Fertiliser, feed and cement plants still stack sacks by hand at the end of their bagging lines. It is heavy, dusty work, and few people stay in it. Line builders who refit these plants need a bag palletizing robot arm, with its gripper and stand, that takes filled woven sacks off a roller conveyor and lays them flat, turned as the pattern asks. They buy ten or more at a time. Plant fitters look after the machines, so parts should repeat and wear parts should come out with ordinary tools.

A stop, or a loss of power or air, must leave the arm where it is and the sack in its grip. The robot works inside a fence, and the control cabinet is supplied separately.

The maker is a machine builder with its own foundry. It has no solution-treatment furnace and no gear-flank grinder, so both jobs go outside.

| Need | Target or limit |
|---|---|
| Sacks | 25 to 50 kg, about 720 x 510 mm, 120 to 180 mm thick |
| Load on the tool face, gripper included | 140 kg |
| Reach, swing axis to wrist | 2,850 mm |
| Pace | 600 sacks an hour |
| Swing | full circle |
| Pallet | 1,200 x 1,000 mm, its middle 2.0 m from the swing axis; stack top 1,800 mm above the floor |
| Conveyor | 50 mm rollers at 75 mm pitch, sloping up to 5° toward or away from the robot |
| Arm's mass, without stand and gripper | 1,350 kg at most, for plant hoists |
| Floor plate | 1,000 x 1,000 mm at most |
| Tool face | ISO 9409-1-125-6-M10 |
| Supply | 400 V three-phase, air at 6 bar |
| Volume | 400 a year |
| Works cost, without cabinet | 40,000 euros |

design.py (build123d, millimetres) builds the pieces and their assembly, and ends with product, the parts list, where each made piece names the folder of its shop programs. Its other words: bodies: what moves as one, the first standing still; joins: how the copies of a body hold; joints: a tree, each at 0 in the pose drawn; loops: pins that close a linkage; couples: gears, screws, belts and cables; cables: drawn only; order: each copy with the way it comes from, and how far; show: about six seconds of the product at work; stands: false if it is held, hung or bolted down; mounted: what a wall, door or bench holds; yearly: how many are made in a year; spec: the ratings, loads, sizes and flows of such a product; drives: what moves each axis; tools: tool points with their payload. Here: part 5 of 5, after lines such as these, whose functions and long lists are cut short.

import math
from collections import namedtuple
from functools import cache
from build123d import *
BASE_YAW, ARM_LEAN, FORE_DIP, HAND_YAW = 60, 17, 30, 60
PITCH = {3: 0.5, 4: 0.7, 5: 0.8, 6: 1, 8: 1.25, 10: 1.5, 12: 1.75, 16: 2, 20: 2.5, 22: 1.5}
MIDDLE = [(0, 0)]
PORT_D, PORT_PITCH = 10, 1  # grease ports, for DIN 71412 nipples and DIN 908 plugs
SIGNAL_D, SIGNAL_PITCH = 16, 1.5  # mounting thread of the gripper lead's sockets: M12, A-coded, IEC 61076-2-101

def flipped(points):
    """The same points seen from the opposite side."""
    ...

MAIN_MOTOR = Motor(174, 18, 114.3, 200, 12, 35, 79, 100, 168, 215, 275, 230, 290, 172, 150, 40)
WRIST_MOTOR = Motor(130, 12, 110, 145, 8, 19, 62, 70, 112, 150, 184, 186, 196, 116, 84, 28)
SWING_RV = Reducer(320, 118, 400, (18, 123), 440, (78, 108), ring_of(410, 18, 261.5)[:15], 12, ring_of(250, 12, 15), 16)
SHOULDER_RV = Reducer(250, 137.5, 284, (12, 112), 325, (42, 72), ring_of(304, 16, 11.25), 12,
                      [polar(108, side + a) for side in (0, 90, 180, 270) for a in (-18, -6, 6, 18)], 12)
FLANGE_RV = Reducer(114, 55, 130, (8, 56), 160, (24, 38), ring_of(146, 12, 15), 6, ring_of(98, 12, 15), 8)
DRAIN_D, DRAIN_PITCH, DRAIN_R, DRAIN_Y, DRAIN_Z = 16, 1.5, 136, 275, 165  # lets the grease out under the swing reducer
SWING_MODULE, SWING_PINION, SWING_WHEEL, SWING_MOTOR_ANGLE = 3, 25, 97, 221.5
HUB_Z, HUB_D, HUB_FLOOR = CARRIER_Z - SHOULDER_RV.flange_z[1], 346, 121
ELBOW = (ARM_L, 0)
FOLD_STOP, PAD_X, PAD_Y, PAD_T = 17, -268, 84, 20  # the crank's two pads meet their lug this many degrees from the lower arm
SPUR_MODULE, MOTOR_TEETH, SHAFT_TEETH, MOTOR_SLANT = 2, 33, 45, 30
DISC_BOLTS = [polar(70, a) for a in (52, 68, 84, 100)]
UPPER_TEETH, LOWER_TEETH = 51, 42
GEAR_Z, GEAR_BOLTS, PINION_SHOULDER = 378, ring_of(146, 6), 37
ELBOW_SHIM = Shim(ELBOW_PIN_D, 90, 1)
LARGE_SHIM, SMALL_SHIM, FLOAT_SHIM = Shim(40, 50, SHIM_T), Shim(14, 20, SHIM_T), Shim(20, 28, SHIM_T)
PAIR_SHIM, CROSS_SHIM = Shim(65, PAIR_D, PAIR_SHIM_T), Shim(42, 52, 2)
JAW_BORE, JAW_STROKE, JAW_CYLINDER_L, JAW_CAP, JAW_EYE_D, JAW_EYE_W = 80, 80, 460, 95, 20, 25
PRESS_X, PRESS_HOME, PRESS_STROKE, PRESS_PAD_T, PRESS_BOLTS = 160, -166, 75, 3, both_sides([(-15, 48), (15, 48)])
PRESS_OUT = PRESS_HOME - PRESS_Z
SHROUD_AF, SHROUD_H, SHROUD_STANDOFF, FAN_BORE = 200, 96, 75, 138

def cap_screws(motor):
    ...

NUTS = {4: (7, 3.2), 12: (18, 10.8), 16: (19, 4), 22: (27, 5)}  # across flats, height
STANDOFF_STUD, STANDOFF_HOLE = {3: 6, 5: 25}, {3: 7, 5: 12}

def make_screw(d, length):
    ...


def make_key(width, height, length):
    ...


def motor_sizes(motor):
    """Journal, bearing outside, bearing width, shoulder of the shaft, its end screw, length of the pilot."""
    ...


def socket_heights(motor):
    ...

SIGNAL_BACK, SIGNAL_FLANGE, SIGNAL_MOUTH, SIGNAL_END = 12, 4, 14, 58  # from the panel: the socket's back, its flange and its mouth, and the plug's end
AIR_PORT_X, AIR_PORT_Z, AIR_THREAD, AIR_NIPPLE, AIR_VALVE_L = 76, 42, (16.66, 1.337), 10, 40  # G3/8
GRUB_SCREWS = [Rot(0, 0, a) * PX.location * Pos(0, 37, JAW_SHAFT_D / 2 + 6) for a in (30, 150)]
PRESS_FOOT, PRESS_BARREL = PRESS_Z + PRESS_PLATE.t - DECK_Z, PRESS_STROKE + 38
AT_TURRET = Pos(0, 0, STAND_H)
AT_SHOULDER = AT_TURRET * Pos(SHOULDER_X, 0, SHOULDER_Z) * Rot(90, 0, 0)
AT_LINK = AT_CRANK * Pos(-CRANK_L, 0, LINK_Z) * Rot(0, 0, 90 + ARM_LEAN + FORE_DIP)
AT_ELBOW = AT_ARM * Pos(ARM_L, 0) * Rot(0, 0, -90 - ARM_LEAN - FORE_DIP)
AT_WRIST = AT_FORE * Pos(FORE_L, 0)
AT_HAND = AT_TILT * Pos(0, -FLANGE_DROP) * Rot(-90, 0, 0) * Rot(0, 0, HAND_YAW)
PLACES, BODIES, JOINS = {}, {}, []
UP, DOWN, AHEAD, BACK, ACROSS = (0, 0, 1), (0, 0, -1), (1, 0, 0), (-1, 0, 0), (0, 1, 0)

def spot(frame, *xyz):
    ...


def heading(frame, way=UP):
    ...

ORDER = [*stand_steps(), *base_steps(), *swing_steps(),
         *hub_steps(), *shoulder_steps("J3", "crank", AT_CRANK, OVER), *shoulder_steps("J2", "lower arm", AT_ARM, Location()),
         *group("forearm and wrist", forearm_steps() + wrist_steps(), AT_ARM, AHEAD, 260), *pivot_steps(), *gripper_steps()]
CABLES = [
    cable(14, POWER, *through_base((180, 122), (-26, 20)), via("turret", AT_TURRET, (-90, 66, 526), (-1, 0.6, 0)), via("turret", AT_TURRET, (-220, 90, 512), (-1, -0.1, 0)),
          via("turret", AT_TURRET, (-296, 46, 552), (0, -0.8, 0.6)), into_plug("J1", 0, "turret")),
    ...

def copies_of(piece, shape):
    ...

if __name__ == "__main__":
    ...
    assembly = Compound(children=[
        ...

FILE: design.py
        *copies_of("Key 10x8x32", make_key(10, 8, 32)),  # Key 10x8x32
        *copies_of("Screw M3x6", make_screw(3, 6)),  # Screw M3x6
        *copies_of("Screw M4x10", make_screw(4, 10)),  # Screw M4x10
        *copies_of("Screw M5x8", make_screw(5, 8)),  # Screw M5x8
        *copies_of("Screw M5x12", make_screw(5, 12)),  # Screw M5x12
        *copies_of("Screw M5x25", make_screw(5, 25)),  # Screw M5x25
        *copies_of("Screw M5x45", make_screw(5, 45)),  # Screw M5x45
        *copies_of("Screw M6x12", make_screw(6, 12)),  # Screw M6x12
        *copies_of("Screw M6x16", make_screw(6, 16)),  # Screw M6x16
        *copies_of("Screw M6x25", make_screw(6, 25)),  # Screw M6x25
        *copies_of("Screw M8x12", make_screw(8, 12)),  # Screw M8x12
        *copies_of("Screw M8x25", make_screw(8, 25)),  # Screw M8x25
        *copies_of("Screw M8x30", make_screw(8, 30)),  # Screw M8x30
        *copies_of("Screw M8x45", make_screw(8, 45)),  # Screw M8x45
        *copies_of("Screw M8x100", make_screw(8, 100)),  # Screw M8x100
        *copies_of("Screw M10x25", make_screw(10, 25)),  # Screw M10x25
        *copies_of("Screw M10x35", make_screw(10, 35)),  # Screw M10x35
        *copies_of("Screw M10x45", make_screw(10, 45)),  # Screw M10x45
        *copies_of("Screw M10x65", make_screw(10, 65)),  # Screw M10x65
        *copies_of("Screw M10x80", make_screw(10, 80)),  # Screw M10x80
        *copies_of("Screw M16x30", make_screw(16, 30)),  # Screw M16x30
        *copies_of("Screw M12x30", make_screw(12, 30)),  # Screw M12x30
        *copies_of("Screw M12x35", make_screw(12, 35)),  # Screw M12x35
        *copies_of("Screw M12x40", make_screw(12, 40)),  # Screw M12x40
        *copies_of("Screw M12x50", make_screw(12, 50)),  # Screw M12x50
        *copies_of("Screw M12x55", make_screw(12, 55)),  # Screw M12x55
        *copies_of("Screw M12x80", make_screw(12, 80)),  # Screw M12x80
        *copies_of("Screw M16x130", make_screw(16, 130)),  # Screw M16x130
        *copies_of("Screw M20x55", make_screw(20, 55)),  # Screw M20x55
    ])


# ---------------------------------------------------------------- the product
def made(folder, material, finish):
    return {"folder": folder, "material": material, "finish": finish}


def bought(name, finish, grams, **more):
    return {"bought": name, "finish": finish, "grams": grams, **more}


def shim_pack(shim):
    return {"bought": f"shim ring {shim.bore} x {shim.outside} x {shim.t}, steel, DIN 988", "finish": STEEL, "material": DC01}


def thread(male, d, pitch, start, end):
    return {"male": male, "d": d, "pitch": pitch, "from": list(start), "to": list(end)}


def tapped(d, points, z, run):
    return [thread(False, d, PITCH[d], (*at, z), (*at, z + run)) for at in points]


def stud(d, length, pitch=None):
    return [thread(True, d, pitch or PITCH[d], (0, 0, 0), (0, 0, -length))]


def socket_thread(motor, k):
    return [thread(True, (motor.plug, 16)[k], 1, *[(motor.square / 2 + x, 0, socket_heights(motor)[k]) for x in (2, 14)])]


def signal_thread(male):
    return [thread(male, 12, 1, (0, 0, SIGNAL_FLANGE + 1), (0, 0, SIGNAL_MOUTH))]


def shaft_thread(motor):
    return tapped(motor_sizes(motor)[4], MIDDLE, 0.5 - motor.shaft_l, 2.5 * motor_sizes(motor)[4])


def hinge(name, on, moves, frame, way=UP, **more):
    return {"name": name, "type": "hinge", "on": on, "moves": moves, "at": spot(frame), "axis": heading(frame, way), **more}


def spinning(body, on, piece, k=0, z=0):
    return hinge(body, on, body, PLACES[piece][k] * Pos(0, 0, z))


def geared(follows, drive, ratio, *between, **more):
    return {"follows": follows, "drive": drive, "ratio": ratio, "between": list(between), **more}


def servo_drive(joint, motor, k, rated, peak, speed, **more):
    return {"joint": joint, "by": [f"{motor} motor stator-{k}", f"{motor} motor rotor-{k}"], "rated": rated, "peak": peak, "speed": speed, "brake": True, **more}


# The A356 castings are T6, 165 MPa yield. There is no such furnace here, so they go to a heat treater before they are milled
IRON, A356, AL6061, NBR = "ductile iron", "aluminium A356", "aluminium 6061-T6", "rubber NBR"
S235, S355, DC01, C45 = "mild steel S235", "structural steel S355", "steel DC01", "steel C45"
CRMO, GEAR_STEEL = "alloy steel 42CrMo4", "case-hardening steel 16MnCr5"
YELLOW, BLUE, GREY, BLACK, RED = "#ecc800 paint", "#0b4a6e paint", "#4a525c paint", "#1b1c1f paint", "#b01c2c plastic"
STEEL, ANODISED = "steel", "#6b7078 aluminium"
MAIN_SERVO = "AC servo motor 174, 400 V 5.5 kW, 30 N m at stall, 84 N m peak, 4000 rpm, with 35 N m spring brake and absolute encoder"
WRIST_SERVO = "AC servo motor 130, 400 V 2.5 kW, 8 N m at stall, 24 N m peak, 4000 rpm, with 8 N m spring brake and absolute encoder"
SWING_RATIO, J2_RATIO, J3_RATIO, PITCH_RATIO, FLANGE_RATIO = 35, 200, 170, 80, 41
SWING_UNIT = "hollow cycloidal reducer, frame 320C, 35 to 1, 3100 N m, with main bearings and seal"
SHOULDER_UNIT = "cycloidal reducer, frame 500N, 4900 N m, 12250 to start and stop, 11000 in tilt, with main bearings and seal; 200 to 1 at J2, 170 to 1 at J3"
PITCH_UNIT = "cycloidal reducer, frame 80E, 80 to 1, 780 N m, with main bearings and seal"
FLANGE_UNIT = "cycloidal reducer, frame 42N, 41 to 1, 410 N m, with main bearings and seal"
HUB_ROLLERS = "spherical roller bearing 24020-2RS, sealed and greased for life, 100 x 150 x 50, 415 kN static"
HAN = "heavy-duty rectangular connector, size 16B, four modules, power contacts 1000 V 70 A: bulkhead socket and latched plug"
M12 = "M12, A-coded, 8 poles, 30 V 2 A, IP67"
UCFL = "two-bolt flanged insert ball bearing, shaft 30, bolts 117 apart, locked by set screws"
JAW_CYLINDER = "air cylinder ISO 15552, 80 x 80, with rear eye, rod eye and switch, 3016 N at 6 bar"
PRESS_CYLINDER = "guided air cylinder 32 x 75, 480 N at 6 bar"
ROBOT_KG, STAND_KG, GRIPPER_KG = 1200, 245, 65  # stand and gripper are estimates
JAWS = [("right", 0), ("left", 1)]
ELBOW_ANGLE, SACK_FALL = 90 - ARM_LEAN - FORE_DIP, 525

product = {
    "name": "Bag palletizing robot, five axes, 140 kg",
    "yearly": 400,
    "pieces": {
        "Stand foot": made("stand_foot", S235, BLUE),
        "Column half": made("column_half", S235, BLUE),
        "Gusset": made("gusset", S235, BLUE),
        "Stand top": made("stand_top", S235, BLUE),
        "Base": made("base", "cast iron", GREY),
        "Connector box": made("connector_box", DC01, GREY),
        "Blank cover": made("blank_cover", S235, BLACK),
        "Cable tube": made("cable_tube", C45, STEEL),
        "Centre gear": made("centre_gear", GEAR_STEEL, STEEL),
        "Swing pinion": made("swing_pinion", GEAR_STEEL, STEEL),
        "Wrist pinion": made("wrist_pinion", GEAR_STEEL, STEEL),
        "Outer shaft gear": made("outer_shaft_gear", GEAR_STEEL, STEEL),
        "Inner shaft gear": made("inner_shaft_gear", GEAR_STEEL, STEEL),
        "Upper wrist gear": made("upper_wrist_gear", GEAR_STEEL, STEEL),
        "Lower wrist gear": made("lower_wrist_gear", GEAR_STEEL, STEEL),
        "Turret": made("turret", IRON, YELLOW),
        "Motor plate": made("motor_plate", IRON, YELLOW),
        "Lower arm": made("lower_arm", IRON, YELLOW),
        "Crank": made("crank", IRON, YELLOW),
        "Wrist body": made("wrist_body", IRON, YELLOW),
        "Tilt housing": made("tilt_housing", IRON, YELLOW),
        "Rear link": made("rear_link", A356, YELLOW),
        "Elbow housing": made("elbow_housing", A356, YELLOW),
        "Forearm": made("forearm", A356, YELLOW),
        "Cable guard": made("cable_guard", AL6061, YELLOW),
        "Wrist cover": made("wrist_cover", AL6061, YELLOW),
        "Pitch cover": made("pitch_cover", AL6061, YELLOW),
        "Main encoder cap": made("main_encoder_cap", "PC-ABS V0", RED),
        "Wrist encoder cap": made("wrist_encoder_cap", "PC-ABS V0", RED),
        "Fan shroud": made("fan_shroud", "PC-ABS V0", RED),
        "Main cap gasket": made("main_cap_gasket", NBR, "black rubber"),
        "Wrist cap gasket": made("wrist_cap_gasket", NBR, "black rubber"),
        "Elbow pin": made("elbow_pin", CRMO, STEEL),
        "Crank pin": made("crank_pin", CRMO, STEEL),
        "Tail pin": made("tail_pin", CRMO, STEEL),
        "Cross shaft": made("cross_shaft", CRMO, STEEL),
        "Elbow spacer": made("elbow_spacer", C45, STEEL),
        "Link spacer": made("link_spacer", C45, STEEL),
        "Cone spacer": made("cone_spacer", C45, STEEL),
        "Tail spacer": made("tail_spacer", C45, STEEL),
        "Buffer post": made("buffer_post", C45, "blackened steel"),
        "Tool flange": made("tool_flange", C45, "blackened steel"),
        "Elbow cap": made("elbow_cap", S235, BLACK),
        "Link cap": made("link_cap", S235, BLACK),
        "Stop pad": made("stop_pad", "rubber NBR", "black rubber"),
        "Hatch": made("hatch", S235, YELLOW),
        "Hatch gasket": made("hatch_gasket", NBR, "black rubber"),
        "Arm cover": made("arm_cover", S235, YELLOW),
        "Bearing retainer": made("bearing_retainer", S235, STEEL),
        "Bearing plate": made("bearing_plate", AL6061, "aluminium"),
        "Hose tube": made("hose_tube", "stainless steel 304", "stainless steel"),
        "Outer shaft tube": made("outer_shaft_tube", S355, STEEL),
        "Outer shaft rear end": made("outer_shaft_rear_end", GEAR_STEEL, STEEL),
        "Outer shaft front end": made("outer_shaft_front_end", GEAR_STEEL, STEEL),
        "Inner shaft tube": made("inner_shaft_tube", S355, STEEL),
        "Inner shaft rear end": made("inner_shaft_rear_end", GEAR_STEEL, STEEL),
        "Inner shaft front end": made("inner_shaft_front_end", GEAR_STEEL, STEEL),
        "Outer shaft hub": made("outer_shaft_hub", S355, STEEL),
        "Inner shaft hub": made("inner_shaft_hub", S355, STEEL),
        "Bearing sleeve": made("bearing_sleeve", C45, STEEL),
        "Gripper adapter": made("gripper_adapter", AL6061, ANODISED),
        "Gripper deck": made("gripper_deck", AL6061, ANODISED),
        "Gripper rail": made("gripper_rail", AL6061, ANODISED),
        "End plate": made("end_plate", AL6061, ANODISED),
        "Pivot post": made("pivot_post", C45, "zinc steel"),
        "Jaw shaft": made("jaw_shaft", S355, "light grey paint"),
        "Jaw arm": made("jaw_arm", S235, "#96222e paint"),
        "Finger bar": made("finger_bar", S235, "light grey paint"),
        "Finger": made("finger", "stainless steel 420", "stainless steel"),
        "Jaw lever": made("jaw_lever", S355, "zinc steel"),
        "Press plate": made("press_plate", AL6061, "aluminium"),
        "Press pad": made("press_pad", NBR, "black rubber"),
        "Valve plate": made("valve_plate", AL6061, ANODISED),
        "Valve box": made("valve_box", DC01, "#8f9a94 paint"),
        "Gripper board": made("gripper_board", "FR4", "green plastic"),
        "Main motor stator": bought(MAIN_SERVO, BLACK, 17000, threads=socket_thread(MAIN_MOTOR, 0)),
        "Main motor rotor": bought(MAIN_SERVO, STEEL, 6500, threads=shaft_thread(MAIN_MOTOR)),
        "Main motor brake": bought(MAIN_SERVO, BLACK, 6000, threads=socket_thread(MAIN_MOTOR, 1) + tapped(5, cap_screws(MAIN_MOTOR), MAIN_MOTOR.brake, -16)),
        "Main motor encoder": bought(MAIN_SERVO, "black plastic", 800),
        "Main motor bearing outer": bought(MAIN_SERVO, STEEL, 240),
        "Main motor bearing inner": bought(MAIN_SERVO, STEEL, 130),
        "Wrist motor stator": bought(WRIST_SERVO, BLACK, 5600, threads=socket_thread(WRIST_MOTOR, 0)),
        "Wrist motor rotor": bought(WRIST_SERVO, STEEL, 1900, threads=shaft_thread(WRIST_MOTOR)),
        "Wrist motor brake": bought(WRIST_SERVO, BLACK, 2200, threads=socket_thread(WRIST_MOTOR, 1) + tapped(5, cap_screws(WRIST_MOTOR), WRIST_MOTOR.brake, -16)),
        "Wrist motor encoder": bought(WRIST_SERVO, "black plastic", 250),
        "Wrist motor bearing outer": bought(WRIST_SERVO, STEEL, 85),
        "Wrist motor bearing inner": bought(WRIST_SERVO, STEEL, 45),
        "Main power plug": bought("keyed circular plug M40, 6 poles, 630 V 75 A", GREY, 320, threads=[thread(False, MAIN_MOTOR.plug, 1, (0, 0, 0), (0, 0, 10))]),
        "Wrist power plug": bought("keyed circular plug M28, 6 poles, 600 V 23 A", GREY, 120, threads=[thread(False, WRIST_MOTOR.plug, 1, (0, 0, 0), (0, 0, 10))]),
        "Encoder plug": bought("keyed circular plug M16, 10 poles", GREY, 40, threads=[thread(False, 16, 1, (0, 0, 0), (0, 0, 10))]),
        "Motor fan": bought("motor cooling fan 172 x 38, 200 V 30 W, with guard and cord grip", "dark grey paint", 1100),
        "Swing reducer carrier": bought(SWING_UNIT, STEEL, 46000),
        "Swing reducer case": bought(SWING_UNIT, "#23282e paint", 33500, threads=tapped(12, SWING_RV.case_bolts, SWING_RV.flange_z[1], -27)),
        "Swing reducer input": bought(SWING_UNIT, STEEL, 4600, threads=tapped(8, GEAR_BOLTS, GEAR_Z, -12)),
        "Shoulder reducer carrier": bought(SHOULDER_UNIT, STEEL, 41000, threads=tapped(12, SHOULDER_RV.carrier_bolts, 0, 22)),
        "Shoulder reducer case": bought(SHOULDER_UNIT, STEEL, 15000),
        "Shoulder reducer input": bought(SHOULDER_UNIT, STEEL, 900),
        "Pitch reducer carrier": bought(PITCH_UNIT, STEEL, 8400, threads=tapped(8, flipped(DISC_BOLTS), 0, 15)),
        "Pitch reducer case": bought(PITCH_UNIT, STEEL, 4700),
        "Pitch reducer input": bought(PITCH_UNIT, STEEL, 900),
        "Flange reducer carrier": bought(FLANGE_UNIT, "blackened steel", 4100, threads=tapped(8, FLANGE_RV.carrier_bolts, 0, 19)),
        "Flange reducer case": bought(FLANGE_UNIT, "blackened steel", 1800),
        "Flange reducer input": bought(FLANGE_UNIT, STEEL, 120),
        "Large mitre gear": bought("mitre bevel gear, module 2.5, 30 teeth, carburized and ground, bore 40 with keyway", STEEL, 330),
        "Small mitre gear": bought("mitre bevel gear, module 2, 22 teeth, carburized and ground, bore 14 with keyway", STEEL, 110),
        "Bearing 61824 outer": bought("deep groove ball bearing 61824, 120 x 150 x 16", STEEL, 340),
        "Bearing 61824 inner": bought("deep groove ball bearing 61824, 120 x 150 x 16", STEEL, 170),
        "Bearing 6209 outer": bought("deep groove ball bearing 6209, 45 x 85 x 19", STEEL, 270),
        "Bearing 6209 inner": bought("deep groove ball bearing 6209, 45 x 85 x 19", STEEL, 140),
        "Bearing 6205 outer": bought("deep groove ball bearing 6205-2RS, sealed, 25 x 52 x 15", STEEL, 85),
        "Bearing 6205 inner": bought("deep groove ball bearing 6205-2RS, sealed, 25 x 52 x 15", STEEL, 45),
        "Hub bearing outer": bought(HUB_ROLLERS, STEEL, 1300),
        "Hub bearing inner": bought(HUB_ROLLERS, STEEL, 1900),
        "Elbow bearing cup": bought("taper roller bearing 30214, 70 x 125 x 26.25", STEEL, 430),
        "Elbow bearing cone": bought("taper roller bearing 30214, 70 x 125 x 26.25", STEEL, 820),
        "Link bearing cup": bought("taper roller bearing 32008, 40 x 68 x 19", STEEL, 89),
        "Link bearing cone": bought("taper roller bearing 32008, 40 x 68 x 19", STEEL, 181),
        "Tail bearing cup": bought("taper roller bearing 32010, 50 x 80 x 20", STEEL, 125),
        "Tail bearing cone": bought("taper roller bearing 32010, 50 x 80 x 20", STEEL, 245),
        "Needle bearing": bought("drawn cup needle bearing HK2016, 20 x 26 x 16", STEEL, 19),
        "Needle thrust bearing": bought("needle roller thrust bearing AXK2035 with two washers AS2035, 20 x 35 x 4", STEEL, 15),
        "Tube seal": bought("rotary shaft seal 100 x 120 x 12, type A, nbr", "black rubber", 70, material=NBR),
        "Elbow seal": bought("rotary shaft seal 90 x 110 x 12, type A, nbr", "black rubber", 60, material=NBR),
        "Link seal": bought("rotary shaft seal 50 x 68 x 8, type A, nbr", "black rubber", 22, material=NBR),
        "Tail seal": bought("rotary shaft seal 62 x 80 x 8, type A, nbr", "black rubber", 28, material=NBR),

        "Inner shaft seal": bought("rotary shaft seal 20 x 30 x 7, type A, nbr", "black rubber", 6, material=NBR),
        "Drive shaft seal": bought("rotary shaft seal 45 x 85 x 10, type A, nbr", "black rubber", 60, material=NBR),
        "Sleeve seal": bought("rotary shaft seal 60 x 80 x 8, type A, nbr", "black rubber", 30, material=NBR),
        "Circlip": bought("circlip for bores DIN 472, 85 x 3", "blackened steel", 25, material="spring steel", flexible=True),
        "Swing O ring": {"bought": "ORING 365x3"},
        "Shoulder O ring": {"bought": "ORING 279x3"},
        "Pitch O ring": {"bought": "ORING 185x3"},
        "Flange O ring": {"bought": "ORING 125x3"},
        "Tube O ring": {"bought": "ORING 99x3"},
        "Swing face O ring": {"bought": "ORING 295x3"},
        "Pitch face O ring": {"bought": "ORING 93x3"},
        "Port O ring": {"bought": "ORING 8.5x2"},
        "Bearing plate O ring": {"bought": "ORING 152x2"},
        "Main motor O ring": {"bought": "ORING 111x2"},
        "Wrist motor O ring": {"bought": "ORING 107x2"},
        "Elbow lock nut": bought("slotted lock nut KM14, M70x2", STEEL, 230, threads=[thread(False, 70, 2, (0, 0, 0), (0, 0, 12))]),
        "Tail lock nut": bought("slotted lock nut KM10, M50x1.5", STEEL, 140, threads=[thread(False, 50, 1.5, (0, 0, 0), (0, 0, 11))]),
        "Elbow lock washer": bought("tab washer MB14", STEEL, 33),
        "Tail lock washer": bought("tab washer MB10", STEEL, 16),
        "Grease nipple": bought("grease nipple DIN 71412 A M10x1", "zinc steel", 8, threads=stud(PORT_D, 6, PORT_PITCH)),
        "Vent plug": bought("screw plug DIN 908 M10x1", "blackened steel", 9, threads=stud(PORT_D, 8, PORT_PITCH)),
        "Drain plug": bought("screw plug DIN 908 M16x1.5", "blackened steel", 24, threads=stud(DRAIN_D, 12, DRAIN_PITCH)),
        "Arm buffer": bought("polyurethane buffer 80 x 40, 92 Shore A, on a steel plate with M12 stud", "black rubber", 380, threads=stud(12, 18)),
        "Robot socket": bought(HAN, "light grey paint", 140),
        "Robot plug": bought(HAN, "light grey paint", 260),
        "Battery case": bought("battery case with four alkaline D cells and a 0.5 A fuse, 6 V, for the encoders", GREY, 750),
        "Air regulator": bought("panel air regulator, 0.5 to 8 bar", GREY, 380, threads=stud(22, 13)),
        "Air service unit": bought("air filter, regulator and oiler G3/8 with pressure switch, on a bracket", "#1e2126 plastic", 1300, threads=[
            thread(False, *AIR_THREAD, *[(side * x, 0, AIR_PORT_Z) for x in (AIR_PORT_X, AIR_PORT_X - AIR_NIPPLE - 2)]) for side in (-1, 1)]),
        "Lockout valve": bought("lockable 3/2 shut-off and exhaust valve G3/8, with silencer", "#1e2126 plastic", 180, threads=stud(AIR_THREAD[0], AIR_NIPPLE, AIR_THREAD[1])),
        "Dump valve": bought("3/2 soft-start and dump valve G3/8, 24 V 2.5 W, vents when off, with silencer", "#1e2126 plastic", 280, threads=stud(AIR_THREAD[0], AIR_NIPPLE, AIR_THREAD[1])),
        "Air bulkhead": bought("bulkhead push-in fitting M22x1.5 for 10 mm hose", "nickel", 45, threads=stud(22, 13)),
        "Signal inlet": bought(f"panel connector {M12}, male", "nickel", 21, threads=stud(SIGNAL_D, SIGNAL_BACK, SIGNAL_PITCH) + signal_thread(True)),
        "Signal outlet": bought(f"panel connector {M12}, female", "nickel", 21, threads=stud(SIGNAL_D, SIGNAL_BACK, SIGNAL_PITCH) + signal_thread(False)),
        "Signal plug": bought(f"cable plug {M12}, male, with cord grip", "black plastic", 23, threads=signal_thread(True)),
        "Signal coupling": bought(f"cable plug {M12}, female, with cord grip", "black plastic", 23, threads=signal_thread(False)),
        "Socket nut": bought("panel nut M16x1.5", "nickel", 4, threads=[thread(False, SIGNAL_D, SIGNAL_PITCH, (0, 0, 0), (0, 0, NUTS[SIGNAL_D][1]))]),
        "Bulkhead nut": bought("panel nut M22x1.5", "nickel", 10, threads=tapped(22, MIDDLE, 0, 5)),
        "Shaft guard": made("shaft_guard", AL6061, "aluminium"),
        "Wrist gasket": made("wrist_gasket", NBR, "black rubber"),
        "Box gasket": made("box_gasket", NBR, "black rubber"),
        "Valve box gasket": made("valve_box_gasket", NBR, "black rubber"),
        "Clamp post": made("clamp_post", S235, "zinc steel"),
        "Harness clamp": bought("two-part lined pipe clamp 39 on an M8 spacer stud", "zinc steel", 130, threads=stud(8, 8)),
        "Earth lug": bought("angled ring cable lug M8, 10 mm2", "nickel", 6, material="copper"),
        "Hose clamp": bought("conduit clamp 44 with foot", "zinc steel", 45),
        "Flange bearing housing": bought(UCFL, GREY, 770),
        "Flange bearing ring": bought(UCFL, STEEL, 160, threads=[thread(False, 6, PITCH[6], spot(at), spot(at, 0, 0, -6)) for at in GRUB_SCREWS]),
        "Set screw M6x6": {"bought": "ISO4026 M6x6"},
        "Set screw M6x10": {"bought": "ISO4026 M6x10"},
        "Set screw M16x40": {"bought": "ISO4026 M16x40"},
        "Thrust washer": bought("sintered bronze thrust washer 20 x 35 x 2", "bronze", 9),
        "Elbow shim": shim_pack(ELBOW_SHIM),
        "Large mitre shim": shim_pack(LARGE_SHIM),
        "Small mitre shim": shim_pack(SMALL_SHIM),
        "Inner shaft shim": shim_pack(FLOAT_SHIM),
        "Bearing pair shim": shim_pack(PAIR_SHIM),
        "Cross shaft shim": shim_pack(CROSS_SHIM),
        "Jaw cylinder barrel": bought(JAW_CYLINDER, "#dcdcd6 paint", 2800),
        "Jaw cylinder rod": bought(JAW_CYLINDER, "chrome", 1350),
        "Press cylinder barrel": bought(PRESS_CYLINDER, "aluminium", 1400, threads=tapped(6, PRESS_BOLTS, 0, -16)),
        "Press cylinder rod": bought(PRESS_CYLINDER, "chrome", 970, threads=tapped(6, PRESS_BOLTS, PRESS_FOOT, 12)),
        "Valve block": bought("manifold with two detented 5/2 double-solenoid valves, four coils of 24 V 1.5 W, and pilot check valves with hand release", "aluminium", 620),
        "Shoulder screw": bought("shoulder screw ISO 7379 20 x 25, M16", "blackened steel", 165, threads=stud(16, 22)),
        "Standoff": bought("hexagon standoff M3 x 10, male and female", "brass", 2, threads=stud(3, STANDOFF_STUD[3]) + tapped(3, MIDDLE, 10, -STANDOFF_HOLE[3])),
        "Fan standoff": bought("steel hexagon standoff M5 x 75, male and female", "zinc steel", 35, threads=stud(5, STANDOFF_STUD[5]) + tapped(5, MIDDLE, SHROUD_STANDOFF, -STANDOFF_HOLE[5])),
        "Sack": bought("filled woven sack, 50 kg", "#c81e3c plastic", 50000, material="fabric", prop=True),
        "End washer M12": bought("heavy hardened washer 13 x 44 x 8", STEEL, 87),
        "Grommet": bought("oblong rubber grommet 116 x 20, for 6 mm plate", "black rubber", 14, material=NBR),
        "End washer M6": bought("large washer 6.4 x 28 x 2", STEEL, 9),
        "Washer M20": {"bought": "ISO7089 M20"},
        "Washer M10": {"bought": "ISO7089 M10"},  # 300 HV
        "Nut M4": {"bought": "ISO4032 M4"},
        "Nut M12": {"bought": "ISO4032 M12"},
        "Sunk screw M6x16": {"bought": "ISO10642 M6x16"},
        "Tool dowel": {"bought": "ISO2338 10x20"},
        "Forearm dowel": {"bought": "ISO2338 8x20"},
        "Base dowel": {"bought": "ISO2338 20x50"},
        **{piece: {"bought": "ISO4762 " + piece.split()[1]} for piece in PLACES if piece.startswith("Screw")},
        **{piece: {"bought": "parallel key DIN6885 A " + piece.split()[1].replace("x", " x "), "material": C45} for piece in PLACES if piece.startswith("Key")},
    },
    "bodies": BODIES,
    "joins": JOINS,
    # J1 +-180 from the base's front; J2 55 back to 100 forward.
    # J3 is the crank's 112 against the turret, the forearm from 12 above to 100 below level; it stands here at the elbow, 18 to 130 between the arms
    # The controller also keeps the wrist within the reach of 2850 and the flange within 10 of plumb; each range stands alone here
    # With this gripper, J5 is used to +-180 for its hoses. While the forearm dips by less than 25 against the flange, the controller keeps the valve box 40 or more to its side;
    # a sack lies the same when turned by 180, so the upper layers are laid with the box outward. The gripper's cylinders and tubes allow the forearm a rise of 8 against the flange.
    "joints": [
        hinge("J1", "base", "turret", AT_TURRET * Pos(0, 0, 250), range=[BASE_YAW - 180, BASE_YAW + 180]),
        hinge("J2", "turret", "lower arm", AT_SHOULDER * Pos(0, 0, HUB_Z), DOWN, range=[ARM_LEAN - 55, ARM_LEAN + 100]),
        hinge("J3", "lower arm", "forearm", AT_ELBOW, DOWN, range=[ELBOW_ANGLE - FOLD_STOP - 113, ELBOW_ANGLE - FOLD_STOP - 1]),
        hinge("crank", "turret", "crank", AT_SHOULDER * Pos(0, 0, -HUB_Z), DOWN),
        hinge("link pin", "crank", "rear link", AT_LINK, DOWN),
        hinge("J4", "forearm", "wrist", AT_WRIST, DOWN, range=[FORE_DIP - 110, FORE_DIP + 22]),
        hinge("J5", "wrist", "hand", AT_HAND * Pos(0, 0, 50), range=[-360, 360]),
        spinning("centre gear", "turret", "Centre gear"),
        *[spinning(f"{axis} rotor", "turret", "Main motor rotor", k) for k, axis in enumerate(("J1", "J3", "J2"))],
        *[spinning(f"{axis} rotor", "forearm", "Wrist motor rotor", k) for k, axis in enumerate(("J5", "J4"))],
        spinning("outer shaft", "forearm", "Outer shaft tube"), spinning("inner shaft", "forearm", "Inner shaft tube"),
        spinning("pitch input", "forearm", "Pitch reducer input", z=90), spinning("flange input", "wrist", "Flange reducer input", z=50),
        spinning("upper cross shaft", "wrist", "Cross shaft", 0, 70), spinning("lower cross shaft", "wrist", "Cross shaft", 1, 70),
        *[joint for side, k in JAWS for joint in (
            spinning(f"{side} jaw", "hand", "Jaw shaft", k), spinning(f"{side} barrel", "hand", "Jaw cylinder barrel", k),
            hinge(f"{side} rod", f"{side} barrel", f"{side} rod", PLACES["Jaw cylinder rod"][k], BACK, type="slide", range=[0, JAW_STROKE]))],
        *[hinge(body, "hand", body, PLACES["Press cylinder rod"][k], type="slide", range=[PRESS_OUT - PRESS_STROKE, PRESS_OUT]) for k, body in enumerate(("front press", "rear press"))],
        hinge("sack", "hand", "sack", PLACES["Sack"][0], DOWN, type="slide", range=[0, SACK_FALL], loose=True, after={f"{side} rod": JAW_STROKE for side, _ in JAWS}),
    ],
    "loops": [
        {"between": ["rear link", "forearm"], "at": spot(AT_LINK, *ELBOW, 0), "axis": heading(AT_LINK)},
        *[{"between": [f"{side} rod", f"{side} jaw"], "at": spot(PLACES["Jaw cylinder rod"][k], JAW_CYLINDER_L, 0, 0), "axis": heading(AT_HAND, AHEAD)} for side, k in JAWS],
    ],
    "couples": [
        geared("centre gear", "J1", SWING_RATIO, "Swing reducer input-1", "Swing reducer carrier-1", unit=True),
        geared("J1 rotor", "centre gear", -SWING_WHEEL / SWING_PINION, "Swing pinion-1", "Centre gear-1"),
        geared("J2 rotor", "J2", J2_RATIO, "Shoulder reducer input-2", "Shoulder reducer case-2", unit=True),
        geared("J3 rotor", "crank", -J3_RATIO, "Shoulder reducer input-1", "Shoulder reducer case-1", unit=True),
        geared("pitch input", "J4", -PITCH_RATIO, "Pitch reducer input-1", "Pitch reducer case-1", unit=True),
        geared("outer shaft", "pitch input", 1, "Large mitre gear-1", "Large mitre gear-2"),
        geared("J4 rotor", "outer shaft", SHAFT_TEETH / MOTOR_TEETH, "Wrist pinion-2", "Outer shaft gear-1"),
        geared("flange input", "J5", -FLANGE_RATIO, "Flange reducer input-1", "Flange reducer carrier-1", unit=True),
        geared("lower cross shaft", "flange input", -1, "Small mitre gear-3", "Small mitre gear-4"),
        geared("upper cross shaft", "lower cross shaft", -LOWER_TEETH / UPPER_TEETH, "Upper wrist gear-1", "Lower wrist gear-1"),
        geared("inner shaft", "upper cross shaft", 1, "Small mitre gear-1", "Small mitre gear-2"),
        geared("J5 rotor", "inner shaft", SHAFT_TEETH / MOTOR_TEETH, "Wrist pinion-1", "Inner shaft gear-1"),
    ],
    # Rated torque: the lesser of the reducer's rating and motor x ratio x 0.8.
    # The payload of 140 kg includes the gripper. With it, weight asks at most 4350 N m of the J2 reducer and 3800 of the J3 reducer.
    # Top speed under load is short-time duty: 28 N m at 3830 rpm takes 23 A against 280 V of back-EMF, for a third of a second in a cycle.
    # The J3 drive sits on the turret and holds the forearm by crank and rear link, so J2 doesn't bear that moment; it is listed at the elbow
    "drives": [
        servo_drive("J1", "Main", 1, 3100, 7800, 140), servo_drive("J2", "Main", 3, 4800, 11000, 115), servo_drive("J3", "Main", 2, 4080, 11000, 135, **{"with": "J2"}),
        servo_drive("J4", "Wrist", 2, 690, 1950, 135), servo_drive("J5", "Wrist", 1, 290, 880, 420, **{"with": "J4"}),
        *[{"joint": f"{side} rod", "by": [f"Jaw cylinder barrel-{k + 1}", f"Jaw cylinder rod-{k + 1}"], "rated": 2710, "peak": 3016, "speed": 250} for side, k in JAWS],
        *[{"joint": body, "by": [f"Press cylinder barrel-{k}", f"Press cylinder rod-{k}"], "rated": 360, "peak": 480, "speed": 250} for k, body in enumerate(("front press", "rear press"), 1)],
    ],
    "tools": [{"on": "Tool flange-1", "at": spot(AT_HAND), "payload_kg": 140}],
    # Rails, all from the separate controller (380 to 575 V, three-phase, 12 kVA), whose two-channel stop circuit cuts the drives and drops the brakes:
    #   plug 1: servo amplifier, 400 V, 25 A (70 A peak) each, to the J1 and J2 motors: 14 mm cables, 4 x 4 + 2 x 0.75 mm2, on three two-pole 70 A modules;
    #           on a twelve-pole module the five brake outputs, 90 V DC 0.5 A each, and 200 V 0.2 A to the fan: 5 mm cable
    #   plug 2: the same to the J3 motor on two 70 A modules; 400 V, 7 A (20 A peak) each, to the J4 and J5 motors: 10 mm cables, on two three-pole 40 A modules
    #   plug 3: 5 V 0.3 A and a serial pair to each encoder: 8 and 7 mm cables; the battery case adds 6 V, which keeps their counts: 4 mm cable
    #   signal inlet: 24 V 1 A, four outputs and two inputs to the gripper board: 7 mm cables, with keyed plugs at base, forearm and valve box;
    #           from the board, 4 mm to the valves' four coils and 3 mm to each cylinder switch
    #   stop circuit: 24 V 0.1 A to the dump valve: 5 mm cable; 24 V and one input to the service unit's pressure switch: 5 mm cable
    #   earth: 10 mm2 from the cabinet to a screw of its own on the base, and a core in each motor cable; each rail is fused in the controller
    #   air, 6 bar: lockout valve, service unit, dump valve, bulkhead, regulator, 10 mm hose to the valve block, 6 mm tubes to both ends of each cylinder
    # Without 24 V the gripper's valves stay as they are. A stop vents the line, and the check valves then hold jaws and plates until they are released by hand.
    "cables": CABLES,
    "order": ORDER,
    "show": [
        {"move": {"J2": 3, "J3": -8, "J4": 5}, "seconds": 0.8},
        {"move": {"J1": -90, "J2": 42, "J3": -47, "J4": 5, "J5": 120}, "seconds": 2},
        {"move": {"J2": 72, "J3": -41, "J4": -31}, "seconds": 1.4},
        {"move": {"right rod": JAW_STROKE, "left rod": JAW_STROKE, "front press": PRESS_OUT, "rear press": PRESS_OUT}, "seconds": 0.5},
        {"move": {"sack": 88}, "seconds": 0.2},
        {"move": {"J2": 55, "J3": -34, "J4": -21, "sack": SACK_FALL}, "seconds": 1.1},
    ],
    # It is anchored to the floor, and works inside a fence that guards crank and links.
    "stands": False,
    "mounted": ["Stand foot-1"],
    "spec": {"grams": 1000 * (ROBOT_KG + STAND_KG + GRIPPER_KG), "mates": [["Tool flange-1", "PCD 125"]]},
}
